**Hand-operated bottle-top dispenser for trace analysis, 1 to 10 mL, with its bottle**

**Who needs it and why**
Trace-metal laboratories dose pure acids and peroxide many times a day. Pouring and pipetting contaminate the reagent and expose the user. They need repeatable doses straight from the reagent bottle.

**Goals**
- Doses from 1 to 10 mL, in steps no coarser than 0.25 mL
- After calibration by the user, within 0.05 mL at every setting; correction of at least 0.2 mL either way
- Air is cleared before use without discharging reagent outside the bottle
- Delivers into the middle of a vessel 100 mm wide and 170 mm tall standing beside the bottle, with the outlet's closure open but still attached

**Handling**
- Pumping water takes no more than 25 N; other finger controls no more than 15 N, in gloves
- Withstands a careless 40 N at either end of the stroke, or against a closed outlet

**Fits**
- GL45 bottle necks (thread 45 x 4 mm); the outlet can face any way once mounted
- Draws from the floor of bottles 140 to 210 mm deep inside
- Supplied with a 1 L bottle
- No more than 500 mm high on that bottle, ready to deliver
- No more than 500 g without the bottle, since it stands on top of an empty one

**Environment**
- Concentrated nitric and hydrochloric acid, 30% hydrogen peroxide; 15 to 40 °C
- Nothing the liquid touches may add metals at trace level
- Outside wiped with ethanol

**Volume and making**
- 3,000 a year
- We machine plastics and metals and assemble in house. Regular suppliers cover castings, sheet metal, glass, ceramics, rubber, springs, electronics and plastic parts of all kinds.

---

**What 10 mL asks of a hand**

The pump is a piston lifted to fill and pressed to deliver, so the bore comes first. At 14.2 mm the area is 158.4 mm², and 10 mL needs a stroke of 63.1 mm. An 11 mm bore would need 105 mm. Each extra millimetre of stroke counts twice in the drawn height, once in the cylinder and once in the lift, so that pump would stand about 512 mm high against the 500 allowed. An 18 mm bore needs only 39 mm, but the permitted 0.05 mL error shrinks to 0.20 mm of travel. At 14.2 it is 0.32 mm, which moulded parts can hold.

A 40 N push against a closed outlet gives at most 40 / 158.4 = 0.25 MPa, or 2.5 bar. I rate the pump for 1.5 bar, a firm push in use, and treat 2.5 as an overload to be tested.

**Keeping metals out**

A ground glass piston in a glass barrel seals well, but glass gives up sodium and boron to acid. Inside the dispenser the liquid meets only fluoropolymers, sapphire and one tantalum spring. Tantalum excludes hydrofluoric acid, which the brief doesn't ask for.

The cylinder is PCTFE. The piston is ETFE and stays dry behind a closed PFA cap with a narrow lip, 0.08 mm larger than the bore. PFA creeps, so an FKM O-ring sits inside the cap behind the lip and keeps it loaded; the liquid never reaches the rubber. Snapping a closed cap over an O-ring traps air, so a 2 mm bleed and a 1.5 mm cross hole in the piston let it out on the dry side.

The valve block is PTFE. Carrying it out to the 53 mm that suits a hand would add about 95 g: 43 cm³ at 2.2 g/cm³. I keep it at 38 mm and put hollow polypropylene shells round it.

Both check valves use 5 mm sapphire balls on sapphire seats. The inlet stands upright and closes by weight. The outlet lies on its side, where weight can't seat the ball, so it gets the spring: 0.3 mm wire, 11 coils, compressed 1.2 mm. That gives about 0.16 N, and the valve opens near 0.2 bar.

**Setting a dose that stays set**

A stop block rises with the sleeve until it meets a collar fixed to the cylinder. The simple way to hold the block is a friction clamp, but a slip of 0.32 mm uses the whole error allowance. I give the block teeth that engage a toothed bar in the sleeve at 1.263 mm pitch, which is 0.2 mL. The teeth are 0.45 mm high. The knob's thread has 1 mm pitch, so three quarters of a turn frees them by 0.75 mm.

At 40 N on the upper stop, the tooth flanks push the block inward with up to 56 N, ignoring friction. The M4 x 1 stud carries that at about 9 MPa. Tightening the knob to 100 N·mm loads it more, with up to about 100 N, or 17 MPa. The bar's two legs beside its window have 4.5 mm² between them and see about 9 MPa at 40 N. Both pieces are glass-filled polypropylene. The bar's foot is wedged on the sleeve's floor, because 0.35 mm of lift there would cost 0.055 mL.

For calibration the piston screws through its seat on an M12 x 1 thread. It shifts 1.5 mm either way, or 0.24 mL. A key under the cover locks it every quarter turn, 0.04 mL apart, so the nearest lock is within 0.02 mL.

**Clearing air without a spill**

Priming into a beaker fails the brief, so the liquid needs a way back to the bottle. Two separate taps would do it, but they add a second set of seals and can be left in the wrong combination. I use one plug in the spout with two grooves. With the lever forward one groove leads to the nozzle; a quarter turn opens the other to the return tube. The PTFE plug is 0.06 mm larger than its PFA barrel and seals on three narrow lands, because full-length contact would only add friction.

**Reaching the vessel**

The jet is 133.5 mm from the bottle's axis and the nozzle ends 193 mm above the bench. The tip cap stays on a tether. Once open it hangs beside the bottle, 56 to 59 mm from the jet as its pivot slides, which leaves room for a vessel of 50 mm radius. Two rails and a tab carry the spout housing on the front shell, so that the outlet valve doesn't take knocks alone.

The block's flange seals on the bottle rim under a union nut, and turns under it to aim the spout. The filling tube telescopes on a bush, with its tip 126 to 235 mm below the rim. A vent plug lets air into the bottle.

**Making 3,000 a year**

The sleeve, shells, housing, nut, ring and small controls are injection moulded, nearly all in polypropylene. That asks for draft, and for unscrewing cores wherever a thread is inside. PTFE can't be melt moulded, so the block, plug, bush, ball stop and tip cap are turned. I also turn the PCTFE valve bodies and cylinder, the ETFE piston and nozzle and the PFA seal, whose sealing faces and close fits are best cut; they get thread reliefs and lead-ins. The PFA spout valve body is moulded, then its barrel and socket are reamed. Tubes and jacket are cut from extrusions, and the discharge tube is formed warm. The bottle is blow moulded to our drawing, in PFA with a 1.5 mm wall. Balls, seats, washer and O-ring are bought.

**Putting it together**

The nut drops over the block, then both valves screw in. The shells close round the block and the vent plug goes in through the rear one. The spout valve pushes onto the outlet body and is clipped, the housing slides down over it, and the lever snaps on.

On the cylinder go jacket, safety ring and sleeve. The collar follows last, because neither ring nor sleeve passes over it. Piston and seat go in, the dose is weighed and corrected on a test block, and the cover locks it. The safety ring then clamps this cartridge to the block, and the filling and return tubes go on.

**Check against the brief**

- Dose 1 to 10 mL, steps up to 0.25: met, 0.2 mL steps.
- Correction of 0.2 mL: met, 0.24 mL each way. At one end of that range the sleeve's foot just reaches the safety ring; at 0.2 mL it still clears it by 0.24 mm.
- Within 0.05 mL: to be tested by weighing. About 0.05 mL of air that priming can't sweep is a risk.
- Clearing air without discharging outside: met for the pump and valves, missed for the spout. Its tube and nozzle beyond the plug hold nearly 0.5 mL of air, which has to be driven out at the tip, with a few drops caught outside. Does the buyer accept those drops in a beaker, or must the plug move out to the nozzle?
- Vessel 100 x 170 mm: met, with at least 56 mm to the hanging cap and 193 mm under the nozzle.
- Pumping force 25 N: to be tested. I estimate 8 to 12 N of lip drag and 3 N to open the outlet.
- Finger controls 15 N: to be tested. I expect 3 to 7 N at the lever. At a length of 22.5 mm the tightest plugs might ask 16 N, so it is 30 mm long; held 3 mm from its end, that gives 16 × 19.5 / 27 = 11.6 N. The volume knob's 100 N·mm, pinched at a radius of 4 mm, takes 12.5 N from each of two fingers.
- 40 N overload: the stop sections above see at most about 17 MPa of tension, against a short-term strength of some 70 MPa; creep of the clamped stud and the whole path are to be tested, and so is the closed outlet, where 40 N can exceed the rated 1.5 bar.
- GL45 and any direction: met; the nut's thread is 45 x 4 mm, and the block turns under it without a stop.
- Depths 140 to 210 mm: met, 126 to 235 mm.
- 1 L bottle: met; it holds about 1.14 L up to the foot of the neck.
- Height 500 mm: met, 428 mm drawn.
- Mass 500 g: to be weighed.
- Reagents: met by the dispenser's wetted materials and by the bottle, missed by the vent plug. Polypropylene takes nitric acid and peroxide only dilute, so the bottle is PFA, at a much higher price. PFA is also softer, and the nut has still to be tried on its neck. The vent plug is still polypropylene, in acid vapour that can condense there and run back into the bottle; it must be turned from PTFE instead.
- Metals at trace level: to be tested after leaching the parts in dilute acid.
- 15 to 40 °C: to be tested. PTFE shrinks in a step near 19 °C, and the loosest plug may keep only about 0.01 mm of its tightness at 15 °C, so aged samples get a cold leak test.
- Ethanol on the outside: met by polypropylene.

Two weak spots remain. The long spout gives leverage: I estimate that 8 N on its tip tips a full bottle. Acid could spill, so the bottle needs a stand, tested against sideways knocks, that grips it and reaches under the whole vessel whichever way the spout faces. That need is missed so far. A fixed round plate would be 2 × (133.5 + 50) = 367 mm across; its shape and weight have to be worked out, and a grip that doesn't dent the thin PFA wall. The wedge under the toothed bar also relaxes, from about 35 N to 14 N. Aged bars must be shown to stay on the floor while the pointer is moved; if they lift, the 0.35 mm of room past the barb has to shrink.

The stand is not in the model that follows yet. It, the new vent plug, the wedge and the buyer's answer about the drops hold up the release.

design.py (build123d, millimetres) builds the pieces and their assembly, and ends with product, the parts list, where each made piece names the folder of its shop programs. Its other words: bodies: what moves as one, the first standing still; joins: how the copies of a body hold; joints: a tree, each at 0 in the pose drawn; after: joints that move first; holds_by: the pair that keeps a setting, or hand, or load; stops: copies that meet at the end of a range; springs: their two ends; order: each copy with the way it comes from, and how far; show: about six seconds of the product at work; comes_out: pulls right out; slack: loose by nature, but captive; bends: pressed aside as the other moves; yearly: how many are made in a year; spec: the ratings, loads, sizes and flows of such a product; fills: oil, gas, sand, potting or vacuum in a vessel, not drawn. Part 1 of 2:

FILE: design.py
"""Bottle-top dispenser for trace analysis, 1 to 10 mL, on a 1 L bottle."""
from math import cos, pi, radians, sin, tan

from build123d import *


WALL, DRAFT = 2, 1
TIGHT, SPIGOT_TIGHT, PLUG_TIGHT, LIP_TIGHT = 0.1, 0.08, 0.06, 0.08  # interference of pushed fits, in reamed holes and of the piston's lip
HOSE_TIGHT, BEAD_TIGHT, BARB_TIGHT = 0.2, 0.3, 0.5  # how far the tubes give in sockets, on the sliding bead and on barbs
RELIEF, LEAD, LEAD_ANGLE = 2, 0.4, 30  # the groove behind a turned thread, and the lead-in of a socket
SLOPE = tan(radians(DRAFT))

# Bottle, with a GL45 neck
BOTTLE_D, BOTTLE_H, BOTTLE_WALL, SHOULDER_Z, NECK_Z, NECK_D = 103.5, 191, 1.5, 131, 163, 41
GL_D, GL_PITCH, GL_LENGTH, GL_RIM = 45, 4, 13, 3

# The head; its heights count from the bottle's rim
NUT_D, NUT_DEPTH, NUT_FLUTES = 54, 23.5, 60  # GL45 cap
NUT_LIP_D, NUT_LIP = 48.4, 2.5
BLOCK_D, BLOCK_H, FLANGE_D, FLANGE = 38, 40.5, 42, 3  # the flange passes the crests of the nut's thread
LOCK_D, LOCK_PITCH, LOCK_ROOT, LOCK_FROM, LOCK_TOP = 36, 1.5, 33.8, 43, 50.5  # the safety ring's thread
WELL_D, WELL_Z, RISER_D, FOOT_Z = 14.3, 30.5, 3, 34
PORT_Z, RETURN_Z, SPOUT_Z, SIDE_X, AIR_X, PASSAGE = 24.5, 15, 36.5, 10.5, -8.5, 2.5
VALVE_M, VALVE_PITCH, VALVE_ROOT, VALVE_DEPTH, VALVE_TAPPED = 10, 1, 8.5, 12, 9.5
VENT_M, VENT_PITCH, VENT_TAPPED = 8, 1, 10.5
DOWEL_D, DOWEL_L = 12.2, 3  # the rear shell's boss keys the shells to the block
SHELL_D, SHELL_Z, SHELL_TOP, SEAM = 53, 3.3, 46.5, 0.15
RIM_D, RIM_H, RING_HUB_D = 48.2, 3, 40  # the shells' rim inside the safety ring
DENT_DEPTH, DENT_R, DENT_SWEEP = 3, 19, 110
PEG_D, PEG_L, PEG_Y, PEG_ZS = 1.8, 3.2, 22.8, (8.5, 39)
VENT_D, VENT_X, VENT_HEAD = 17.5, 26.8, 2.2

# Check valves
BALL_D, SEAT_D, SEAT_H, SEAT_BORE, BALL_RISE = 5, 6.35, 2, 3, 1.7
INLET_LIFT, OUTLET_LIFT, WASHER, CAGE_D, CAGE_H = 1.2, 1, 0.8, 8.8, 1.5
CAGE_HOLES, CAGE_HOLE, CAGE_PCD, CAGE_BORE, CAGE_PLUG = 3, 1.8, 3.8, 6.4, 1.5
WIRE, SPRING_D, SPRING_COILS, SPRING_FITTED, SPRING_FREE, SPRING_SEAT = 0.3, 3.9, 11, 9, 10.2, 1.9
GRIP_D, GRIP_FLATS, GRIP_FROM, GRIP_TO, INLET_L, BARB_L = 12, 10, 13.5, 18.5, 29, 3.5
POCKET_D, NOTCHES, NOTCH_D, NOTCH_PCD, NOTCH_DEPTH = 4.3, 3, 2, 3.9, 8.5
SPIGOT_D, SPIGOT_END, CLIP_X, CLIP_T, CLIP_ROOT = 7, 44, 34, 2, 5.4
INLET_Z = VALVE_DEPTH - CAGE_H
OUTLET_X = BLOCK_D / 2 - VALVE_DEPTH + WASHER
INLET_SEAT = CAGE_PLUG + INLET_LIFT + BALL_D / 2 + BALL_RISE
SPRING_AT = SEAT_H + BALL_RISE + SPRING_SEAT
CHAMBER = SEAT_H + BALL_RISE + OUTLET_LIFT + (BALL_D**2 - POCKET_D**2) ** 0.5 / 2

# Spout
ROOT_X, ROOT_R, ARM_R, BELLY_Z, CREST_Z = 27.5, 12.6, 5.3, 9.5, 44.5
BEND_X, BEND_Z, BEND_R, THROAT_R = 118, 25, 15.5, 11.5
TIP_X = BEND_X + BEND_R
TIP_D, TIP_Z, WINDOW_X, WINDOW_W = 11, 19.7, 99, 4.4
RIBS, RIB_X, RIB_PITCH, RIB_GAP, RIB_H, RIB_DEPTH = 12, 30, 3, 1.6, 20.5, 0.4
LEVER_X, BOSS_D, BOSS_TOP, LEVER_Z, LEVER_H, LEVER_L, LEVER_TURN = 57, 14.5, 45.3, 45.5, 8, 30, 90
BARREL_D, BARREL_Z, BARREL_TOP, PLUG_D = 11.5, 11, 43, 8
WAIST_D, WAISTS, GROOVE_DEPTH = 6.6, ((13, 22), (27, 38)), 1.8  # the plug's passages to the return and to the spout
STEM_D, STEM_FLATS, STEM_KEY, STEM_L = 7.4, 5.4, 2.4, 5.5  # two flats drive the plug, and a third keys the lever
CATCH_H, CATCH_DEPTH, LEAF_T, LEAF_W, LEAF_BARB = 1.8, 0.4, 1.6, 3.4, 0.24  # the notch in the stem, and the lever's spring leaf
LUG_ANGLE, LUGS = 50, ((90, 5.9), (270, 5.3))  # the lever's stops as (place, radius), unequal so that it fits one way
TAB_X, TAB_Z, TAB_T, TAB_W, TIP_WALL, RAIL_Y, RAIL_Z = 29.6, 39, 2, 8, 3, 8.8, 12
SOCKET_D, SOCKET_X, SOCKET_TO = 11, 31.5, 44.6
LINK_D, LINK_WALL, LINK_FROM, LINK_MOUTH, LINK_TO = 5, 1, 12, 42.5, 51.5
NOSE_M, NOSE_PITCH, NOSE_FROM, NOSE_CONE, NOSE_END = 8, 1, 63.5, 73, 76
HOSE_D, HOSE_WALL, HOSE_RISE, HOSE_SOCKET = 4, 0.75, 6, 8
CAP_M, CAP_PITCH, CAP_THREAD, NOZZLE_L, NOZZLE_BORE = 7, 1, 5, 23, 1.8
KEY_BLANK, KEY_TAIL, KEY_H, KEY_NECK, LEDGE = 9, 2.7, 4, 5.8, 0.2  # the nozzle's head, keyed and caught in the housing
CAP_Z, CAP_L, TETHER_Z, EYE_D, EYE_BORE, STRAP_T, STRAP_W = 19.5, 20, 16, 13.5, 10, 1.6, 2.2
PIVOT_X, PIVOT_D, PIVOT_SLIDE, PIVOT_CATCH, CHEEK_GAP, CHEEK_T, CHEEK_H = 65, 1.8, 3, 0.6, 2.6, 1.6, 5.2  # the tether's pivot
STRAP_ROOT, STRAP_X, NIB = 3.2, 72, 1.5

# Tubes in the bottle
FILL_D, FILL_WALL, FILL_L, OUTER_D, OUTER_L, OUTER_Z, MITRE = 6, 0.5, 108, 7.6, 116, 8, 30
RETURN_L, RETURN_SOCKET, BUSH_L, BUSH_SPIGOT, BUSH_BORE = 45, 8, 10, 8, 3

# Cartridge
BORE = 14.2
PER_ML = 1000 / (pi * BORE**2 / 4)
STEP, STROKE, TICKS, SET_ML = 0.2 * PER_ML, 10 * PER_ML, 46, 7.2
FOOT_D, FOOT_H, PILOT_D, PILOT_H = 29, 17, 23, 2.7
RIDGE_D, RIDGE_W, RIDGE_H, BITE = 16, 0.5, 0.3, 0.04  # the sealing ridge under the cylinder, and how far it beds into the block
CYLINDER_D, JACKET_D, JACKET_WALL, COLLAR_D, COLLAR_H = 18, 20.4, 1, 25.4, 6
COLLAR_BORE, COLLAR_BEAD, CYLINDER_HEAD = 17.4, 2.5, 2.5  # the collar snaps in under the cylinder's head
RING_D, RING_Z, RING_H, RING_DISH, RING_SPIGOT, RING_FLUTES, RING_MARK = 53, 47, 8.5, 2, 5.5, 120, -63
SLEEVE_Z, SLEEVE_TURN, SLEEVE_D, FLARE_Z, SLEEVE_H, FLAT_ANGLES = 55, 26, 35, 91.5, 105, (30, 72)
SLOT_W, SLOT_FROM, SLOT_TO, TRACK_W, TRACK_Y, ONE_ML_Z = 4.6, 5, 78, 8.3, 16.8, 69
TOP_D, TOP_H, COVER_D, COVER_OFF, COVER_H = 42.5, 14, 19, 2.5, 3
TOP_M, TOP_PITCH, TOP_THREAD, ROOM_R, CORE_SLOPE = 38, 1.5, 8, 14.4, 0.009
BAR_BACK, BAR_HALF, BAR_TOP, BAR_PLAY, TOOTH_TIP, TOOTH_H = 14.7, 4.6, 90, 0.08, 13.15, 0.45
BAR_TIGHT, BARB_ROOM = 0.08, 0.35  # the bar's foot in its groove, and the room past its barb
STOP_HALF, NECK_HALF, STUD_M, STUD_PITCH, STUD_FROM, STUD_TO = 8, 6, 4, 1, 15.3, 27
POINTER_D, POINTER_L, POINTER_Y, KNOB_D, KNOB_L, KNOB_FLUTES, KNOB_TURN = 12.5, 9.5, 19.3, 11.5, 12.5, 10, 270
PISTON_D, SEAL_H, SEAL_FLOOR, SEAL_BEAD, SEAL_MOUTH = 14, 16, 2, 4, 11.9
LIP_Z, LIP_W, LIP_BORE = 5.2, 1, 12.6
SEAL_ENTRY, SEAL_LEAD = 13.4, 2.1  # the seal's lead-in, wider than the O-ring
BLEED_D, BLEED_DEPTH, BLEED_CROSS, BLEED_Z = 2, 14.5, 1.5, 12.5  # the air's way out of the seal
ORING_D, CORD, GLAND_D, GLAND_W = 10, 1.5, 10.1, 1.9  # the dry O-ring behind the lip, squeezed by 17%
ADJUSTER_M, ADJUSTER_PITCH, ADJUSTER_Z, ADJUSTER_H, ADJUSTER_TRAVEL = 12, 1, 95, 19.5, 1.5  # the piston's threaded top
CROSS_L, CROSS_W, CROSS_DEPTH, COIN_W = 9, 2, 4.5, 1.6
RELEASE, STOP_ROOM = STUD_PITCH * KNOB_TURN / 360, 0.9
STOP_BACK, POINTER_UNDER = JACKET_D / 2 + STOP_ROOM, SLEEVE_D / 2 - TRACK_Y + 0.1
POINTER_Z = ONE_ML_Z - (SET_ML - 1) * PER_ML
COLLAR_Z = SLEEVE_Z + ONE_ML_Z + STOP_HALF + PER_ML
CYLINDER_L = COLLAR_Z + COLLAR_H + CYLINDER_HEAD - FOOT_Z
JACKET_L = COLLAR_Z - FOOT_Z - FOOT_H - 0.3
PISTON_L = SLEEVE_Z + ADJUSTER_Z + ADJUSTER_H - WELL_Z - SEAL_FLOOR
CLIP_AT = CLIP_X - OUTLET_X
OUTLET_L = SPIGOT_END - OUTLET_X
LINK_L = LINK_TO - LINK_FROM - 0.5

# Contours of the turned pieces, as (diameter, height)
BLOCK = [(FLANGE_D, 0), (FLANGE_D, FLANGE), (BLOCK_D, FLANGE), (BLOCK_D, BLOCK_H), (LOCK_ROOT, BLOCK_H), (LOCK_ROOT, LOCK_FROM),
         (LOCK_D, LOCK_FROM), (LOCK_D, LOCK_TOP - 1), (LOCK_D - 2, LOCK_TOP)]
BLOCK_SOCKET = [(FOOT_D + 0.7, LOCK_TOP), (FOOT_D + 0.1, LOCK_TOP - 0.5), (FOOT_D + 0.1, FOOT_Z + PILOT_H - 0.2), (PILOT_D + 0.3, FOOT_Z + PILOT_H - 0.2),
                (PILOT_D, FOOT_Z + PILOT_H - 0.45), (PILOT_D, FOOT_Z + BITE), (WELL_D, FOOT_Z + BITE), (WELL_D, WELL_Z)]
VALVE = [(8.2, 0), (CAGE_D, 0.3), (CAGE_D, 2.2), (VALVE_M, 2.8), (VALVE_M, GRIP_FROM - RELIEF), (VALVE_ROOT, GRIP_FROM - RELIEF),
         (VALVE_ROOT, GRIP_FROM), (GRIP_D, GRIP_FROM), (GRIP_D, GRIP_TO)]
NIPPLE_D, BARB_D = FILL_D - 2 * FILL_WALL + HOSE_TIGHT, FILL_D - 2 * FILL_WALL + BARB_TIGHT
BARB = [(NIPPLE_D, -BARB_L), (BARB_D, -BARB_L), (BARB_D, 0.3 - BARB_L), (4.4, 0)]  # from a nipple's tip
NIPPLE = [(NIPPLE_D, GRIP_TO), *((d, INLET_L + z) for d, z in BARB)]
SPIGOT = [(SPIGOT_D + SPIGOT_TIGHT, GRIP_TO), (SPIGOT_D + SPIGOT_TIGHT, CLIP_AT), (CLIP_ROOT, CLIP_AT), (CLIP_ROOT, CLIP_AT + CLIP_T),
          (SPIGOT_D + SPIGOT_TIGHT, CLIP_AT + CLIP_T), (SPIGOT_D + SPIGOT_TIGHT, OUTLET_L - 1), (6.2, OUTLET_L)]
INLET_SEAT_BORE = [(CAGE_BORE + 0.2, 0), (CAGE_BORE, 0.2), (CAGE_BORE, INLET_SEAT - 0.5), (SEAT_D - TIGHT, INLET_SEAT),
                   (SEAT_D - TIGHT, INLET_SEAT + SEAT_H)]  # the seat drops freely to its lead-in
OUTLET_SEAT_BORE = [(SEAT_D + 0.2, 0), (SEAT_D - TIGHT, 0.3), (SEAT_D - TIGHT, SEAT_H)]
OUTLET_BORES = [(BALL_D + 0.7, CHAMBER), (POCKET_D, SPRING_AT + SPRING_FITTED), (PASSAGE, OUTLET_L)]  # diameter and depth
CAGE = [(CAGE_BORE - 0.3, -CAGE_PLUG), (CAGE_BORE + TIGHT, 0.3 - CAGE_PLUG), (CAGE_BORE + TIGHT, 0), (CAGE_D, 0), (CAGE_D, CAGE_H)]
LAND_D, STEM_TOP = PLUG_D + PLUG_TIGHT, LEVER_Z + STEM_L
PLUG_WAISTS = [[(LAND_D, low), (WAIST_D, low + 1.2), (WAIST_D, high), (LAND_D, high)] for low, high in WAISTS]
PLUG = [(11, BARREL_Z - 1.3), (11, BARREL_Z), (LAND_D, BARREL_Z), *PLUG_WAISTS[0], *PLUG_WAISTS[1], (LAND_D, BARREL_TOP - 3), (STEM_D, BARREL_TOP - 2),
        (STEM_D, STEM_TOP - 0.9), (STEM_D - 1, STEM_TOP)]  # three narrow sealing lands; the lowest sees only the open return
NOZZLE_THREAD = BEND_Z - CAP_Z + CAP_THREAD
NOZZLE = [(KEY_BLANK, 0), (KEY_BLANK, KEY_H), (KEY_NECK, KEY_H), (KEY_NECK, NOZZLE_THREAD - CAP_THREAD), (CAP_M, NOZZLE_THREAD - CAP_THREAD),
          (CAP_M, NOZZLE_THREAD - 0.7), (CAP_M - 1.4, NOZZLE_THREAD), (4.2, NOZZLE_THREAD), (4, NOZZLE_L)]
CAP_FLOOR = NOZZLE_L - BEND_Z + CAP_Z
EYE_ROOT, EYE_FROM, EYE_TO = EYE_BORE - 0.3, CAP_Z - TETHER_Z - 1, CAP_Z - TETHER_Z + 1
CAP = [(10.2, 0), (11.4, 0.8), (11.4, EYE_FROM), (EYE_ROOT, EYE_FROM), (EYE_ROOT, EYE_TO), (10.8, EYE_TO), (7.6, 10.5), (7, CAP_L - 0.7), (5.6, CAP_L)]
CAP_BORES = [(CAP_M, CAP_THREAD + 1.2), (CAP_M - CAP_PITCH, CAP_THREAD + 2.7), (4.5, CAP_FLOOR)]
BUSH_D = OUTER_D - 2 * FILL_WALL + BEAD_TIGHT
BUSH = [(5.6, -BUSH_L), (BUSH_D - 0.6, 1 - BUSH_L), (BUSH_D - 0.6, -3), (BUSH_D, -1.8), (BUSH_D, -1), (BUSH_D - 0.6, 0), (NIPPLE_D, 0),
        *((d, BUSH_SPIGOT + z) for d, z in BARB)]
COLLAR_GROOVE = CYLINDER_L - CYLINDER_HEAD - COLLAR_BEAD, CYLINDER_L - CYLINDER_HEAD
CYLINDER_FOOT = [(RIDGE_D + RIDGE_W, 0), (RIDGE_D + RIDGE_W + 2 * RIDGE_H, RIDGE_H), (PILOT_D - 0.5, RIDGE_H), (PILOT_D + TIGHT, RIDGE_H + 0.5),
                 (PILOT_D + TIGHT, PILOT_H), (FOOT_D, PILOT_H), (FOOT_D, FOOT_H)]  # the ridge seals on the block's floor, and the pilot in its socket
CYLINDER_BARREL = [(CYLINDER_D, FOOT_H), (CYLINDER_D, COLLAR_GROOVE[0]), *((COLLAR_BORE, z) for z in COLLAR_GROOVE), (CYLINDER_D, COLLAR_GROOVE[1]),
                   (CYLINDER_D, CYLINDER_L - 1.3), (CYLINDER_D - 1, CYLINDER_L)]
CYLINDER_BORE = [(RIDGE_D - RIDGE_W, 0), (BORE, RIDGE_H), (BORE, CYLINDER_L - 1.5), (BORE + 0.8, CYLINDER_L)]  # with a lead-in for the lip
SEAL = [(PISTON_D - 0.8, 0), (PISTON_D, 0.4), (PISTON_D, LIP_Z - LIP_W), (BORE + LIP_TIGHT, LIP_Z - LIP_W / 2), (BORE + LIP_TIGHT, LIP_Z + LIP_W / 2),
        (PISTON_D, LIP_Z + LIP_W), (PISTON_D, SEAL_H)]
SEAL_ROOM = [(SEAL_ENTRY, SEAL_H), (SEAL_MOUTH, SEAL_H - SEAL_LEAD), (SEAL_MOUTH, SEAL_H - SEAL_BEAD), (LIP_BORE, SEAL_H - SEAL_BEAD), (LIP_BORE, SEAL_FLOOR)]
GLAND = [LIP_Z - SEAL_FLOOR + side * GLAND_W / 2 for side in (-1, 1)]
PISTON_NECK = SEAL_H - SEAL_FLOOR - SEAL_BEAD, SEAL_H - SEAL_FLOOR + 0.3
PISTON_FOOT = [(SEAL_MOUTH - 0.4, 0), (LIP_BORE - 0.1, 0.9), (LIP_BORE - 0.1, GLAND[0]), *((GLAND_D, z) for z in GLAND), (LIP_BORE - 0.1, GLAND[1]),
               (LIP_BORE - 0.1, PISTON_NECK[0]), *((SEAL_MOUTH, z) for z in PISTON_NECK), (PISTON_D, PISTON_NECK[1])]
ADJUSTER_ROOT, ADJUSTER_RELIEF = ADJUSTER_M - 1.4 * ADJUSTER_PITCH, (PISTON_L - ADJUSTER_H, PISTON_L - ADJUSTER_H + RELIEF)
PISTON_HEAD = [(PISTON_D, ADJUSTER_RELIEF[0]), *((ADJUSTER_ROOT, z) for z in ADJUSTER_RELIEF), (ADJUSTER_M, ADJUSTER_RELIEF[1]),
               (ADJUSTER_M, PISTON_L - 0.7), (ADJUSTER_ROOT, PISTON_L)]


def section(points, plane=Plane.XZ):
    """A flat face through the points."""
    return plane * Face(Wire.make_polygon(points))


def spin(points, mode=Mode.ADD):
    """Revolves a closed contour of (diameter, height) about Z."""
    revolve(section([(d / 2, z) for d, z in points]), Axis.Z, mode=mode)


def solid(points):
    """Closes a contour on its axis."""
    return [(0, points[0][1]), *points, (0, points[-1][1])]


def rod(d, start, end, plane=Plane.XY, taper=0, mode=Mode.ADD):
    """A round bar or hole along the plane's normal; with taper it narrows toward its end."""
    disc = Face(Wire.make_circle(d / 2, plane.offset(start)))
    extrude(disc, abs(end - start), dir=plane.z_dir * (1 if end > start else -1), taper=taper, mode=mode)


def bores(steps, plane=Plane.XY):
    """Flat-bottomed holes of (diameter, depth) from the plane."""
    for d, depth in steps:
        rod(d, 0, depth, plane, mode=Mode.SUBTRACT)


def lead_in(d, plane=Plane.XY, lead=LEAD, mode=Mode.SUBTRACT):
    """The cone at the mouth of a socket."""
    rod(d + 2 * lead, 0, lead / tan(radians(LEAD_ANGLE)), plane, LEAD_ANGLE, mode)


def flutes(count, d, foot, top):
    """Round grooves about Z whose floors run from foot to top, each (diameter, height)."""
    a, b = (Vector((across + d) / 2, 0, z) for across, z in (foot, top))
    groove = Solid.make_cylinder(d / 2, (b - a).length, Plane(a, z_dir=b - a))
    with PolarLocations(0, count, 180 / count):
        add(groove, mode=Mode.SUBTRACT)


def along_x(z, x=0, y=0, way=1):
    return Plane((x, y, z), x_dir=(0, 1, 0), z_dir=(way, 0, 0))


def tube(d, wall, length):
    with BuildPart() as p:
        rod(d, 0, length)
        bores([(d - 2 * wall, length)])
    return p.part


def bottle_form(inset=0):
    """The bottle's outside, or its inside at that wall."""
    r, neck, lean = BOTTLE_D / 2 - inset, NECK_D / 2 - inset, 0.4 * inset
    with BuildPart() as p:
        with BuildSketch(Plane.XZ) as s:
            Polygon((0, inset), (r, inset), (r, SHOULDER_Z - lean), (neck, NECK_Z - lean),
                    (neck, BOTTLE_H), (0, BOTTLE_H), align=None)
            for z, radius in ((inset, 4.5 - inset), (SHOULDER_Z - lean, 32 - inset), (NECK_Z - lean, 3 + inset)):
                fillet([v for v in s.vertices() if abs(v.Y - z) < 0.01 and v.X > 0], radius)
        revolve(axis=Axis.Z)
        low, high = BOTTLE_H - GL_LENGTH + lean, BOTTLE_H - GL_RIM - lean  # the even blown wall follows the round thread and leaves a wide bore
        spin(solid([(2 * neck, low - 1.5), (GL_D - 2 * inset, low), (GL_D - 2 * inset, high), (2 * neck, high + 1.5)]))
    return p.part


def make_bottle():
    with BuildPart() as p:
        add(bottle_form())
        add(bottle_form(BOTTLE_WALL), mode=Mode.SUBTRACT)
    return p.part


def make_bottle_nut():
    """A union nut; z = 0 is the ceiling that bears on the block's flange."""
    top_d = NUT_D - 2 * SLOPE * NUT_DEPTH * 0.6
    with BuildPart() as p:
        spin([(GL_D + 1.6, -NUT_DEPTH), (NUT_D, -NUT_DEPTH), (top_d, 0), (NUT_LIP_D, 0), (NUT_LIP_D - 0.2, NUT_LIP), (BLOCK_D + 0.3, NUT_LIP),
              (BLOCK_D + 0.4, 0), (FLANGE_D + 0.3, 0), (GL_D, -1.4), (GL_D, -FLANGE - GL_LENGTH), (GL_D + 1.2, -FLANGE - GL_LENGTH - 0.5)])
        flutes(NUT_FLUTES, 2.4, (NUT_D - 0.8, -NUT_DEPTH - 1), (top_d - 0.9, 1))
    return p.part


BLOCK_PORTS = {  # each hole's mouth, and its steps of (diameter, depth)
    "inlet": (Plane.XY, [(VALVE_M, VALVE_TAPPED), (VALVE_M - VALVE_PITCH, VALVE_DEPTH), (CAGE_PCD + CAGE_HOLE, VALVE_DEPTH + 2), (RISER_D, WELL_Z)]),
    "outlet": (along_x(PORT_Z, BLOCK_D / 2, way=-1), [(VALVE_M, VALVE_TAPPED), (VALVE_M - VALVE_PITCH, VALVE_DEPTH), (SEAT_BORE, BLOCK_D / 2)]),
    "link": (along_x(RETURN_Z, BLOCK_D / 2, way=-1), [(LINK_D - HOSE_TIGHT, BLOCK_D / 2 - LINK_FROM), (PASSAGE, BLOCK_D / 2 - SIDE_X + 1.5)]),
    "return": (Plane((SIDE_X, 0, 0)), [(HOSE_D - HOSE_TIGHT, RETURN_SOCKET), (PASSAGE, RETURN_Z)]),
    "vent": (along_x(PORT_Z, -BLOCK_D / 2), [(VENT_M, VENT_TAPPED), (VENT_M - VENT_PITCH, VENT_TAPPED + 2.5)]),
    "dowel": (along_x(PORT_Z, -BLOCK_D / 2), [(DOWEL_D, DOWEL_L)]),
    "air": (Plane((AIR_X, 0, 0)), [(PASSAGE, PORT_Z)]),
}
TUBE_PORTS = "link", "return"


def make_valve_block():
    with BuildPart() as p:
        spin(solid(BLOCK))
        spin(solid(BLOCK_SOCKET), Mode.SUBTRACT)
        for port, (mouth, steps) in BLOCK_PORTS.items():
            bores(steps, mouth)
            if port in TUBE_PORTS:
                lead_in(steps[0][0], mouth)
    return p.part


def valve_body(end, seat, steps):
    # A hexagon takes the socket key
    with BuildPart() as p:
        spin(solid(VALVE + end))
        spin(solid(seat), Mode.SUBTRACT)
        bores(steps)
        with BuildSketch(Plane.XY.offset(GRIP_FROM)):
            Circle(GRIP_D)
            RegularPolygon(GRIP_FLATS / 2, 6, major_radius=False, mode=Mode.SUBTRACT)
        extrude(amount=GRIP_TO - GRIP_FROM, mode=Mode.SUBTRACT)
    return p.part


def make_inlet_body():
    return valve_body(NIPPLE, INLET_SEAT_BORE, [(SEAT_BORE, INLET_L)])


def make_outlet_body():
    with BuildPart() as p:
        add(valve_body(SPIGOT, OUTLET_SEAT_BORE, OUTLET_BORES))
        with BuildSketch():
            with PolarLocations(NOTCH_PCD / 2, NOTCHES):
                Circle(NOTCH_D / 2)  # lets liquid past the ball at its full lift
        extrude(amount=NOTCH_DEPTH, mode=Mode.SUBTRACT)
    return p.part


def make_ball():
    with BuildPart() as p:
        Sphere(BALL_D / 2)
    return p.part


def make_valve_seat():
    """A sapphire ring, lapped to its ball."""
    with BuildPart() as p:
        rod(SEAT_D, 0, SEAT_H)
        chamfer(p.edges().filter_by(GeomType.CIRCLE), 0.15)
        bores([(SEAT_BORE, SEAT_H)])
        with Locations((0, 0, SEAT_H + BALL_RISE)):
            Sphere(BALL_D / 2, mode=Mode.SUBTRACT)
    return p.part


def make_ball_stop():
    # Plugs the inlet body, so that the valve comes out whole; its flange is the valve's gasket
    with BuildPart() as p:
        spin(solid(CAGE))
        with PolarLocations(CAGE_PCD / 2, CAGE_HOLES):
            Hole(CAGE_HOLE / 2)
    return p.part


def make_outlet_spring():
    return tube(SPRING_D, WIRE, SPRING_FITTED)


def arch(x, r, crest=CREST_Z, floor=BELLY_Z):
    """The spout's section across X: a round top on drafted flanks."""
    y, z = r * cos(radians(DRAFT)), crest - r + r * sin(radians(DRAFT))
    foot = y + (z - floor) * SLOPE
    top = Edge.make_three_point_arc((x, -y, z), (x, 0, crest), (x, y, z))
    return Face(Wire([top, *Wire.make_polygon([(x, y, z), (x, foot, floor), (x, -foot, floor), (x, -y, z)], close=False).edges()]))


def dents(inset=0):
    """The finger dents in both sides of the shells."""
    centre = SHELL_D / 2 - DENT_DEPTH + DENT_R
    with BuildPart() as p:
        with Locations((0, centre - DENT_SWEEP - DENT_R, PORT_Z)):
            Torus(DENT_SWEEP + DENT_R, DENT_R + inset, major_angle=20, rotation=(0, 0, 80), align=None)
        mirror(about=Plane.XZ)
    return p.part


def shell_room():
    """The room inside the shells and their rim; the deck between closes round the safety ring's hub."""
    with BuildPart() as p:
        spin(solid([(SHELL_D - 2 * WALL, 0), (SHELL_D - 2 * WALL, SHELL_TOP - 2.6), (RING_HUB_D + 0.6, SHELL_TOP - 2),
                    (RING_HUB_D + 0.6, SHELL_TOP), (RIM_D - 2 * WALL, SHELL_TOP + 0.2), (RIM_D - 2 * WALL, SHELL_TOP + RIM_H + 1)]))
        add(dents(WALL), mode=Mode.SUBTRACT)
    return p.part


def shell_half(*outside):
    """The half on +X, with the pads for the pegs."""
    with BuildPart() as p:
        spin(solid([(SHELL_D - 2 * WALL, SHELL_Z), (SHELL_D, SHELL_Z + 0.2), (SHELL_D, SHELL_TOP - 2), (SHELL_D - 2.6, SHELL_TOP - 0.4),
                    (RIM_D, SHELL_TOP - 0.3), (RIM_D - 0.1, SHELL_TOP + RIM_H), (RING_HUB_D, SHELL_TOP + RIM_H + 0.4)]))
        add(outside)
        add([shell_room(), dents()], mode=Mode.SUBTRACT)
        split(bisect_by=Plane.YZ.offset(SEAM))
        add(peg_pads())
    return p.part


def peg_pads():
    # Two bands inside the wall, which widen at the seam to hug the block and carry the pegs
    with BuildPart() as p:
        for z in PEG_ZS:
            spin([(BLOCK_D, z - 1.1), (SHELL_D - WALL, z - 2.2), (SHELL_D - WALL, z + 2.2), (BLOCK_D, z + 1.1)])
        with BuildSketch():
            Circle(SHELL_D / 2 - WALL - 0.4)
            Trapezoid(BLOCK_D + 0.4, SHELL_D / 2, 90 - DRAFT, rotation=-90, align=(Align.CENTER, Align.MIN), mode=Mode.INTERSECT)
        extrude(amount=SHELL_TOP, mode=Mode.SUBTRACT)
        split(bisect_by=Plane.YZ)
    return p.part


PEGS = [along_x(z, y=side * PEG_Y) for side in (-1, 1) for z in PEG_ZS]
SHELL_MOUTH = CLIP_X - 0.3


def shell_opening():
    r, crest = RAIL_Y - 1.5, CREST_Z - 2 * WALL
    return Solid.make_loft([arch(15, r + 0.3, crest + 0.3, BELLY_Z + 1.9).wire(), arch(SHELL_MOUTH, r, crest, BELLY_Z + 2.2).wire()])


def tab_slot():
    # Takes the spout housing's tab
    with BuildPart() as p:
        with Locations((TAB_X - 0.1, 0, TAB_Z)):
            Box(TAB_T + 0.3, TAB_W + 0.4, 30, align=(Align.CENTER, Align.CENTER, Align.MIN))
    return p.part


def rails(play=0):
    # Two tapered ribs in the spout housing slide down grooves in the tongue and take the spout's loads off the valve
    with BuildPart() as p:
        with BuildSketch(Plane.XY.offset(CREST_Z)):
            with Locations((TAB_X, RAIL_Y - play)):
                Rectangle(TAB_T + 0.2 + 2 * play, ROOT_R - RAIL_Y, align=(Align.CENTER, Align.MIN))
        extrude(amount=RAIL_Z - CREST_Z, taper=0.6)
        mirror(about=Plane.XZ)
    return p.part


def make_front_shell():
    with BuildPart() as saddle:
        loft([arch(20, ROOT_R + 0.15, CREST_Z + 0.15, BELLY_Z - 0.15), arch(ROOT_X, ROOT_R)])
        r, crest = ROOT_R - WALL - 0.1, CREST_Z - WALL - 0.1  # the tongue that carries the spout housing
        loft([arch(ROOT_X, r, crest, BELLY_Z + 0.2), arch(SHELL_MOUTH, r - 0.6, crest - 0.1, BELLY_Z + 0.3)])
    with BuildPart() as p:
        add(shell_half(saddle.part))
        add([shell_opening(), tab_slot(), rails(0.05)], mode=Mode.SUBTRACT)
        for peg in PEGS:
            bores([(PEG_D, PEG_L + 0.3)], peg)
    return p.part


def make_rear_shell():
    """Drawn on +X like the front shell, and turned round in the product."""
    port = along_x(PORT_Z)
    with BuildPart() as boss:
        rod(VENT_D + 1.5, 22, VENT_X, port, DRAFT)
    with BuildPart() as p:
        add(shell_half(boss.part))
        rod(DOWEL_D + 0.05, 25, BLOCK_D / 2 - DOWEL_L, port, 0.6)
        rod(VENT_M + 0.5, BLOCK_D / 2 - DOWEL_L, VENT_X, port, DRAFT, Mode.SUBTRACT)
        for peg in PEGS:
            rod(PEG_D + TIGHT, 0, -PEG_L, peg)
    return p.part


VENT_SHANK = VENT_X - BLOCK_D / 2 + VENT_TAPPED - 1.5


def make_vent_plug():
    with BuildPart() as p:
        rod(VENT_D, 0, VENT_HEAD, taper=3)
        fillet(p.edges().sort_by(Axis.Z)[-1], 1.2)
        rod(VENT_M, 0, -VENT_SHANK)
        rod(4.4, -VENT_SHANK, -0.8, taper=DRAFT, mode=Mode.SUBTRACT)
        rod(1.5, -1, VENT_HEAD, mode=Mode.SUBTRACT)
        with Locations((0, 0, VENT_HEAD)):
            Box(10, COIN_W, 2.4, mode=Mode.SUBTRACT)  # coin slot
    return p.part


def spout_form(inset=0):
    """The arm and its bend, outside or inside the wall."""
    end = ARM_R - inset * TIP_WALL / WALL, CREST_Z - inset
    with BuildPart() as p:
        loft([arch(ROOT_X, ROOT_R - inset, CREST_Z - inset, 0), arch(BEND_X, *end, 0)])
        revolve(arch(BEND_X, *end, BEND_Z + 1), Axis((BEND_X, 0, BEND_Z), (0, 1, 0)), 90)
    return p.part


def spout_underside():
    """All that lies under the housing's open edge."""
    with BuildPart() as p:
        with BuildSketch(Plane.XZ):
            with BuildLine():
                throat = RadiusArc((BEND_X, BEND_Z + THROAT_R), (BEND_X + THROAT_R, BEND_Z), THROAT_R)
                heel = TangentArc((63.5, BELLY_Z), (68, 12), tangent=(1, 0))
                Spline(heel @ 1, (74.5, 22), (85, 30.7), (99, 35.3), throat @ 0, tangents=(heel % 1, (1, 0)))
                Polyline(throat @ 1, (BEND_X + THROAT_R + 0.1, TIP_Z), (160, TIP_Z), (160, -10), (0, -10), (0, BELLY_Z), heel @ 0)
            make_face()
        extrude(amount=35, both=True)
    return p.part


def nozzle_key(play=0):
    """The outline of the nozzle's head."""
    with BuildSketch() as s:
        Circle(CAP_M / 2 + play)
        Rectangle(KEY_TAIL + play, CAP_M + 2 * play, align=(Align.MAX, Align.CENTER))
        with Locations((-KEY_TAIL - play, 0)):
            Rectangle(CAP_M, CAP_M, align=(Align.MAX, Align.CENTER), mode=Mode.SUBTRACT)
    return s.sketch


def spout_room():
    """The inside of the housing, with the seats for barrel and nozzle."""
    lever = Plane((LEVER_X, 0, 0))
    with BuildPart() as p:
        add(spout_form(WALL))
        add(rails(), mode=Mode.SUBTRACT)
        with BuildSketch(Plane((TIP_X, 0, TIP_Z))):
            add(nozzle_key(0.1))
            Rectangle(TIP_X - BEND_X, 2 * (ARM_R - TIP_WALL), align=(Align.MAX, Align.CENTER))
        extrude(amount=BEND_Z - TIP_Z + 0.2, taper=0.6)
        rod(BARREL_D + 0.1, BELLY_Z, BARREL_TOP + 0.1, lever)
    return p.part


def spout_back():
    """What is taken off the housing's back end for draft."""
    return Solid.extrude(section([(0, BELLY_Z), (ROOT_X + 0.1, BELLY_Z), (ROOT_X + 0.5, CREST_Z + 2), (0, CREST_Z + 2)], Plane.XZ.offset(35)), (0, 70, 0))


def sector(r0, r1, a0, a1):
    """A part of a ring about Z, between two angles."""
    arcs = [Edge.make_circle(r, start_angle=a0, end_angle=a1) for r in (r0, r1)]
    return Face(Wire([*arcs, *(Edge.make_line(arcs[0] @ t, arcs[1] @ t) for t in (0, 1))]))


def make_spout_housing():
    root, end = (arch(x, r).vertices().sort_by(Axis.Y)[0] for x, r in ((ROOT_X, ROOT_R), (BEND_X, ARM_R)))
    way = Vector(end) - Vector(root)
    flank = Plane(Vector(root), x_dir=way, z_dir=way.cross(Vector(0, SLOPE, 1)))
    with BuildPart() as grip:
        with BuildSketch(flank):
            for i in range(RIBS):
                with Locations((RIB_X - ROOT_X + i * RIB_PITCH, 0)):
                    Rectangle(RIB_GAP, RIB_H - 16 * (i / (RIBS - 1)) ** 2.4, align=Align.MIN)
            with Locations((RIB_X - ROOT_X, -1)):
                Rectangle((RIBS - 1) * RIB_PITCH + RIB_GAP, 3.2, align=Align.MIN)
        extrude(amount=RIB_DEPTH, dir=(0, 1, 0), both=True)
        mirror(about=Plane.XZ)
    with BuildPart() as p:
        add(spout_form())
        rod(BOSS_D + 0.3, CREST_Z - 8, BOSS_TOP, Plane((LEVER_X, 0, 0)), DRAFT)
        with BuildSketch(Plane.XY.offset(TIP_Z)):
            SlotCenterPoint((TIP_X - 3, 0), (TIP_X, 0), TIP_D + 0.3)
        extrude(amount=BEND_Z + 1 - TIP_Z, taper=DRAFT)
        add([spout_underside(), spout_back(), spout_room(), grip.part], mode=Mode.SUBTRACT)
        with BuildSketch(Plane.XY.offset(BEND_Z + 1)):
            SlotCenterPoint((TIP_X, 0), (WINDOW_X + WINDOW_W / 2, 0), WINDOW_W - 0.4)
        extrude(amount=CREST_Z - BEND_Z, taper=-0.6, mode=Mode.SUBTRACT)
        rod(STEM_D + 0.4, BARREL_TOP, BOSS_TOP, Plane((LEVER_X, 0, 0)), mode=Mode.SUBTRACT)
        for lug, r in LUGS:
            swing = sector(2, r + 0.2, lug - LEVER_TURN - LUG_ANGLE / 2, lug + LUG_ANGLE / 2)  # stops the lever's lug
            extrude(Pos(LEVER_X, 0, BARREL_TOP) * swing, BOSS_TOP - BARREL_TOP, dir=(0, 0, 1), mode=Mode.SUBTRACT)
        with BuildSketch(Plane.XY.offset(CREST_Z - 1.4)):
            with Locations((TAB_X, 0)):
                Rectangle(TAB_T, TAB_W)  # hooks into the front shell's tongue
        extrude(amount=TAB_Z + 1.4 - CREST_Z, taper=0.6)
        y, top = CAP_M / 2, BEND_Z - KEY_H
        for side in (-1, 1):  # ramped beads under the nozzle's head; a pull on the cap frees it
            bead = [(side * a, z) for a, z in ((y + LEDGE, top + 0.3), (y - LEDGE, top - 0.3), (y - LEDGE, top - 0.6), (y + LEDGE, TIP_Z))]
            extrude(section(bead, Plane.YZ.offset(TIP_X)), KEY_TAIL + 0.1, dir=(-1, 0, 0))
    return p.part


def recirculation_ports(way, stock=0):
    """The sockets and passages on the block's side (-1) or the spout's side (1); X counts from the barrel."""
    link, hose = LINK_D - HOSE_TIGHT, HOSE_D - HOSE_TIGHT
    if way < 0:
        holes = [(PORT_Z, SPIGOT_D - stock, SOCKET_X, SOCKET_TO), (PORT_Z, PASSAGE, SOCKET_X, LEVER_X), (RETURN_Z, link + 2 * LEAD, SOCKET_X, LINK_MOUTH),
                 (RETURN_Z, link, SOCKET_X, LINK_TO), (RETURN_Z, PASSAGE, SOCKET_X, LEVER_X)]
    else:
        holes = [(SPOUT_Z, hose, NOSE_END, NOSE_FROM), (SPOUT_Z, PASSAGE, NOSE_END, LEVER_X)]
    with BuildPart() as p:
        for z, d, start, end in holes:
            rod(d, start, end, along_x(z, -LEVER_X))
        if way < 0:
            rod(SPIGOT_D - stock, SOCKET_TO, SOCKET_TO + 1.5, along_x(PORT_Z, -LEVER_X), 59)
            lead_in(link, along_x(RETURN_Z, LINK_MOUTH - LEVER_X), mode=Mode.ADD)
        else:
            lead_in(hose, along_x(SPOUT_Z, NOSE_END - LEVER_X, way=-1), 0.25, Mode.ADD)
            with BuildSketch(along_x(TETHER_Z, NOSE_END - LEVER_X)):
                Rectangle(CHEEK_GAP + 0.2, CHEEK_H + 1)
            extrude(amount=LEVER_X + BARREL_D / 2 + 0.2 - NOSE_END, taper=0.6)
    return p.part


def make_recirculation_body(stock=0):
    # A barrel with two sockets toward the block, and a nose and the tether's two slotted cheeks toward the spout
    with BuildPart() as p:
        rod(BARREL_D, BARREL_Z, BARREL_TOP)
        for z, d, start, end in ((PORT_Z, SOCKET_D, SOCKET_X, SOCKET_TO + 1.8), (PORT_Z, 7, SPIGOT_END, LEVER_X), (RETURN_Z, 7.6, LINK_MOUTH, LEVER_X),
                                 (SPOUT_Z, NOSE_M, LEVER_X, NOSE_CONE)):
            rod(d, start, end, along_x(z, -LEVER_X))
        rod(6.4, NOSE_CONE, NOSE_END, along_x(SPOUT_Z, -LEVER_X), 10)
        with Locations((LINK_MOUTH - LEVER_X, 0, (PORT_Z + RETURN_Z) / 2)):
            Box(LEVER_X - LINK_MOUTH, WALL, PORT_Z - RETURN_Z, align=(Align.MIN, Align.CENTER, Align.CENTER))
        with Locations([(CLIP_X + CLIP_T / 2 - LEVER_X, side * (CLIP_ROOT / 2 + 1.5), PORT_Z) for side in (-1, 1)]):
            Box(CLIP_T + 0.1, 4, SOCKET_D, mode=Mode.SUBTRACT)
        with BuildSketch(Plane.XZ):
            with Locations((PIVOT_X + PIVOT_SLIDE / 2 - LEVER_X, TETHER_Z)):
                SlotCenterToCenter(PIVOT_SLIDE, CHEEK_H)
                Rectangle(PIVOT_X - LEVER_X, CHEEK_H, align=(Align.MAX, Align.CENTER))
                SlotCenterToCenter(PIVOT_SLIDE, PIVOT_D + 0.3, mode=Mode.SUBTRACT)
        extrude(amount=CHEEK_GAP / 2 + CHEEK_T, both=True)
        add([recirculation_ports(-1, stock), recirculation_ports(1)], mode=Mode.SUBTRACT)
        rod(PLUG_D - stock, BARREL_Z, BARREL_TOP, taper=0.6 if stock else 0, mode=Mode.SUBTRACT)
        lead_in(PLUG_D - LEAD, Plane.XY.offset(BARREL_Z))
    return p.part


def make_clip():
    # A fork whose barbs catch behind the root of the outlet body's groove
    y, z = CLIP_ROOT / 2, SOCKET_D / 2
    with BuildPart() as p:
        with BuildSketch():
            Polygon((0, z + 0.1), (y, z + 0.1), (y, -0.9), (y - 0.4, -1.5), (y - 0.4, -2.3), (y + 0.5, -z), (y + 1.6, -z),
                    (y + 1.6, z + 0.6), (y + 3, z + 0.6), (y + 3, z + 2.6), (0, z + 2.6), align=None)
            mirror(about=Plane.YZ)
        extrude(amount=CLIP_T - 0.2)
    return p.part


PLUG_GROOVES = [(Plane.YZ.rotated((0, 0, 180)), PORT_Z, WAISTS[1][0] + 1), (Plane.XZ, WAISTS[0][1] - 1, PORT_Z)]  # rising to the spout, falling to the return


def make_plug():
    """Its heights are the head's."""
    with BuildPart() as p:
        spin(solid(PLUG))
        for side, low, high in PLUG_GROOVES:
            with BuildSketch(side.offset(PLUG_D / 2 - GROOVE_DEPTH)):
                with Locations((0, (low + high) / 2)):
                    SlotCenterToCenter(high - low, PASSAGE, rotation=90)
            extrude(amount=PLUG_D, mode=Mode.SUBTRACT)
        with BuildSketch(Plane.XY.offset(LEVER_Z)):
            Circle(STEM_D)
            with Locations((STEM_KEY, 0)):
                Rectangle(STEM_D, STEM_FLATS, align=(Align.MAX, Align.CENTER), mode=Mode.SUBTRACT)
        extrude(amount=STEM_L, mode=Mode.SUBTRACT)
        with Locations((STEM_KEY, 0, LEVER_Z + CATCH_H / 2)):
            Box(2 * CATCH_DEPTH, STEM_D, CATCH_H, mode=Mode.SUBTRACT)
    return p.part


def make_lever():
    with BuildPart() as p:
        with BuildSketch() as s:
            Circle(5.8)
            Polygon((0, -3), (LEVER_L, -1.6), (LEVER_L, 1.6), (0, 3), align=None)
            fillet([v for v in s.vertices() if 1 < v.X < 6], 8)
            fillet(s.vertices().group_by(Axis.X)[-1], 1.3)
        extrude(amount=LEVER_H + 1, taper=DRAFT)
        split(bisect_by=Plane.XY.offset(LEVER_H).rotated((0, 2, 0)), keep=Keep.BOTTOM)
        fillet(p.faces().sort_by(Axis.Z)[-1].edges(), 1)
        rod(BOSS_D - 0.5, 0, 1.5, taper=3)
        for lug, r in LUGS:
            extrude(sector(STEM_D / 2 + 0.2, r, lug - LUG_ANGLE / 2, lug + LUG_ANGLE / 2), 2, dir=(0, 0, -1))
        with BuildSketch():
            SlotCenterPoint((LEVER_L / 2, 0), (8.5, 0), 1.7)  # cored from below
        extrude(amount=STEM_L + 0.3, taper=DRAFT, mode=Mode.SUBTRACT)
        with BuildSketch():
            Circle((STEM_D + 0.05) / 2)
            Rectangle(2 * STEM_D, STEM_FLATS + 0.05, mode=Mode.INTERSECT)
            RectangleRounded(STEM_KEY + LEAF_T + 1.1, STEM_FLATS + 0.05, 0.8, align=(Align.MIN, Align.CENTER))  # room for the leaf
        extrude(amount=STEM_L + 0.3, taper=0.6, mode=Mode.SUBTRACT)
        with BuildSketch(Plane.XZ):
            back, barb = STEM_KEY + LEAF_T, STEM_KEY - LEAF_BARB  # the leaf's barb is ramped both ways
            Polygon((STEM_KEY, 0), (back - 0.1, 0), (back, STEM_L + 0.3), (STEM_KEY, STEM_L + 0.3), (STEM_KEY, CATCH_H), (barb, CATCH_H - 0.2), (barb, 0.6), align=None)
        extrude(amount=LEAF_W / 2, both=True)
    return p.part


TUBE_NUT_THREAD, TUBE_NUT_TRAVEL = 8, 1

def make_tube_nut():
    # z = 0 is the foot of the cone that closes the nose on the tube
    floor, narrowing = NOSE_END - NOSE_CONE + TUBE_NUT_TRAVEL, 2 * tan(radians(10))
    with BuildPart() as p:
        spin([(NOSE_M, -TUBE_NUT_THREAD), (10.8, -TUBE_NUT_THREAD), (10.2, floor + 1.5), (HOSE_D + 0.2, floor + 1.5), (HOSE_D + 0.2, floor),
              *((6.36 - z * narrowing, z) for z in (floor, TUBE_NUT_TRAVEL)), (NOSE_M, TUBE_NUT_TRAVEL)])
        flutes(12, 1.5, (10.3, -TUBE_NUT_THREAD - 1), (9.5, floor + 2.5))
    return p.part


HOSE_SLANT = (BEND_Z + BEND_R - SPOUT_Z - 2 * BEND_R * (1 - cos(radians(HOSE_RISE)))) / sin(radians(HOSE_RISE))
HOSE_FIRST = BEND_X - NOSE_FROM - 2 * BEND_R * sin(radians(HOSE_RISE)) - HOSE_SLANT * cos(radians(HOSE_RISE))


def make_discharge_tube():
    with BuildPart() as p:
        with BuildLine() as path:
            first = Line((0, 0), (HOSE_FIRST, 0))
            up = CenterArc((HOSE_FIRST, BEND_R), BEND_R, -90, HOSE_RISE)
            down = CenterArc((BEND_X - NOSE_FROM, BEND_Z - SPOUT_Z), BEND_R, 90 + HOSE_RISE, -90 - HOSE_RISE)
            Line(up @ 1, down @ 0)
            Line(down @ 1, down @ 1 - Vector(0, HOSE_SOCKET))
        with BuildSketch(Plane.YZ):
            Circle(HOSE_D / 2)
            Circle(HOSE_D / 2 - HOSE_WALL, mode=Mode.SUBTRACT)
        sweep(path=path.line)
    return p.part


NOZZLE_BORES = [(HOSE_D - HOSE_TIGHT, HOSE_SOCKET), (NOZZLE_BORE, NOZZLE_L)]


def make_nozzle():
    with BuildPart() as p:
        spin(solid(NOZZLE))
        bores(NOZZLE_BORES)
        lead_in(NOZZLE_BORES[0][0])
        with BuildSketch():
            Circle(KEY_BLANK)
            add(nozzle_key(), mode=Mode.SUBTRACT)
        extrude(amount=KEY_H, mode=Mode.SUBTRACT)
    return p.part


def make_tip_cap():
    with BuildPart() as p:
        spin(solid(CAP))
        bores(CAP_BORES)
    return p.part


def make_tether():
    """A strap from its pivot to the eye round the cap, which is its origin. The open cap swings down on it and hangs beside the bottle."""
    root, pivot, pin = STRAP_X - TIP_X, PIVOT_X - TIP_X, CHEEK_GAP / 2 + PIVOT_CATCH
    with BuildPart() as p:
        with BuildSketch():
            Circle(EYE_D / 2)
            Rectangle(-root, STRAP_W, align=(Align.MAX, Align.CENTER))
            SlotCenterPoint((EYE_D / 2 - 1, 0), (EYE_D / 2 + NIB - 1, 0), 2)
            Circle(EYE_BORE / 2, mode=Mode.SUBTRACT)
        extrude(amount=STRAP_T / 2, both=True)
        fillet(p.edges().filter_by(Axis.Z, reverse=True).filter_by(lambda e: e.center().X > root), 0.5)
        rod(STRAP_ROOT, root, root + 7, along_x(0), 6)
        with BuildSketch(Plane.XZ):
            SlotCenterPoint(((pivot + root - 0.6) / 2, 0), (pivot, 0), STRAP_ROOT - 0.2)  # a flat lug between the cheeks
        extrude(amount=STRAP_W / 2, both=True)
        for way in (-1, 1):  # the pin snaps into the cheeks' slots, and slides in them as the cap comes off
            side = Plane((pivot, 0, 0), z_dir=(0, way, 0))
            rod(PIVOT_D, 0, pin - 0.2, side)
            rod(PIVOT_D, pin - 0.2, pin, side, 60)
    return p.part


def make_return_link():
    return tube(LINK_D, LINK_WALL, LINK_L)


def make_return_tube():
    return tube(HOSE_D, HOSE_WALL, RETURN_L)


def make_inner_tube():
    return tube(FILL_D, FILL_WALL, FILL_L)


def make_outer_tube():
    with BuildPart() as p:
        with Locations((0, 0, -OUTER_D)):
            add(tube(OUTER_D, FILL_WALL, OUTER_L + OUTER_D))
        split(bisect_by=Plane.XY.rotated((0, -MITRE, 0)))
    return p.part


def make_bush():
    with BuildPart() as p:
        spin(solid(BUSH))
        rod(BUSH_BORE, -BUSH_L, BUSH_SPIGOT, mode=Mode.SUBTRACT)
    return p.part


def make_cylinder():
    with BuildPart() as p:
        spin(CYLINDER_FOOT + CYLINDER_BARREL + CYLINDER_BORE[::-1])
    return p.part


def make_jacket():
    return tube(JACKET_D, JACKET_WALL, JACKET_L)


def make_collar():
    # The fixed stop of the stroke: it bears up against the cylinder's head, so turning it changes nothing
    with BuildPart() as p:
        spin([(CYLINDER_D + 0.1, 0), (COLLAR_D - 0.6, 0), (COLLAR_D, 0.3), (COLLAR_D - 0.1, 2), (COLLAR_BORE + 3.6, COLLAR_H), (COLLAR_BORE, COLLAR_H),
              (COLLAR_BORE, COLLAR_H - 1.2), (CYLINDER_D, COLLAR_H - COLLAR_BEAD)])
    return p.part


RING_CEILING = FOOT_Z + FOOT_H - RING_Z


def make_safety_ring():
    hole, top_d, dish = JACKET_D + 0.4, RING_D - 2 * SLOPE * RING_H, RING_H - RING_DISH
    with BuildPart() as p:
        spin([(LOCK_D, -RING_SPIGOT), (RING_HUB_D - 0.2, -RING_SPIGOT), (RING_HUB_D + 0.2, dish - 1.7), (RING_D - 4.7, RING_H - 2.4), (RING_D - 4.4, 0), (RING_D, 0),
              (top_d, RING_H - 0.6), (top_d - 1.2, RING_H), (45, RING_H), (38, dish), (hole, dish), (hole, RING_CEILING), (LOCK_D, RING_CEILING)])
        flutes(RING_FLUTES, 1, (RING_D - 0.4, -1), (top_d - 0.5, RING_H + 1))
        extrude(sector(RING_D / 2 - 1, RING_D / 2 + 0.2, RING_MARK - 4, RING_MARK + 4), RING_H - 0.6, dir=(0, 0, 1), taper=DRAFT)  # a plain land among the flutes
    return p.part


def sleeve_section(r, z, flats=True):
    """A circle with a flat on each side of the slot, which faces -Y."""
    near, far = FLAT_ANGLES
    at = lambda a: (r * sin(radians(a)), -r * cos(radians(a)), z)
    sides = [(-near, near), (near, far), (far, 360 - far), (-far, -near)]
    return Face(Wire([Edge.make_line(at(a), at(b)) if flats and i % 2 else Edge.make_three_point_arc(at(a), at((a + b) / 2), at(b))
                      for i, (a, b) in enumerate(sides)]))


def dovetail(z, play=0, wider=0):
    # The groove for the toothed bar; it widens upward with the core's draft
    grown = CORE_SLOPE * (z - WALL)
    back, half, front = BAR_BACK + grown - play / 3, BAR_HALF + 1.6 * grown - play + wider, 12
    mouth = half - (back - front) * tan(radians(25))
    return section([(-half, -back), (half, -back), (mouth, -front), (-mouth, -front)], Plane.XY.offset(z))


def sleeve_room():
    r, mouth = ROOM_R + CORE_SLOPE * (FLARE_Z - WALL), TOP_M / 2 - 2.1
    with BuildPart() as p:
        loft([sleeve_section(ROOM_R, WALL), sleeve_section(r, FLARE_Z), sleeve_section(mouth, SLEEVE_H - 5, False),
              sleeve_section(mouth + 0.15, SLEEVE_H + TOP_THREAD, False)], ruled=True)
        loft([dovetail(WALL), dovetail(SLEEVE_H - 5)])
    return p.part


def scale_ticks():
    """A tick for each 0.2 mL on the left flat, and a long one for each millilitre."""
    r, (near, far) = SLEEVE_D / 2, FLAT_ANGLES
    edge, way = Vector(-r * sin(radians(near)), -r * cos(radians(near))), Vector(-1, 0).rotate(Axis.Z, -(near + far) / 2)
    with BuildPart() as p:
        for i in range(TICKS):
            a, b = edge + way * 0.8, edge + way * (7.5 if i % 5 == 0 else 4.8)
            tick = Wire.make_polygon([a + Vector(0, 0.4), b + Vector(0, 0.4), b - Vector(0, 1), a - Vector(0, 1)])
            extrude(Pos(0, 0, ONE_ML_Z - i * STEP - 0.25) * Face(tick), 0.5, dir=(0, 0, 1))
    return p.part


def make_sleeve():
    r = SLEEVE_D / 2
    with BuildPart() as p:
        loft([sleeve_section(r + 0.4, 0), sleeve_section(r, SLOT_FROM), sleeve_section(r, FLARE_Z),
              *(sleeve_section(TOP_D / 2 - 0.2, z, False) for z in (SLEEVE_H - 1.2, SLEEVE_H))], ruled=True)
        rod(TOP_M, SLEEVE_H, SLEEVE_H + TOP_THREAD)
        add([sleeve_room(), scale_ticks()], mode=Mode.SUBTRACT)
        bores([(JACKET_D + 0.4, WALL)])
        for width, y in ((TRACK_W, TRACK_Y), (SLOT_W, 12)):
            with BuildSketch(Plane.XZ.offset(y)):
                with Locations((0, (SLOT_FROM + SLOT_TO) / 2)):
                    RectangleRounded(width, SLOT_TO - SLOT_FROM + (width - SLOT_W) / 8, 0.5)
            extrude(amount=r, mode=Mode.SUBTRACT)
    return p.part


def teeth(z, first, last, back):
    # A toothed side view, from tooth first to tooth last about z, closed at the radius back
    line = [(-TOOTH_TIP - TOOTH_H * (i % 2), z + i * STEP / 2) for i in range(2 * first, 2 * last + 1)]
    return section([(-back, line[0][1]), *line, (-back, line[-1][1])], Plane.YZ)


BAR_WINDOW = ONE_ML_Z - 9 * PER_ML - NECK_HALF, ONE_ML_Z + NECK_HALF
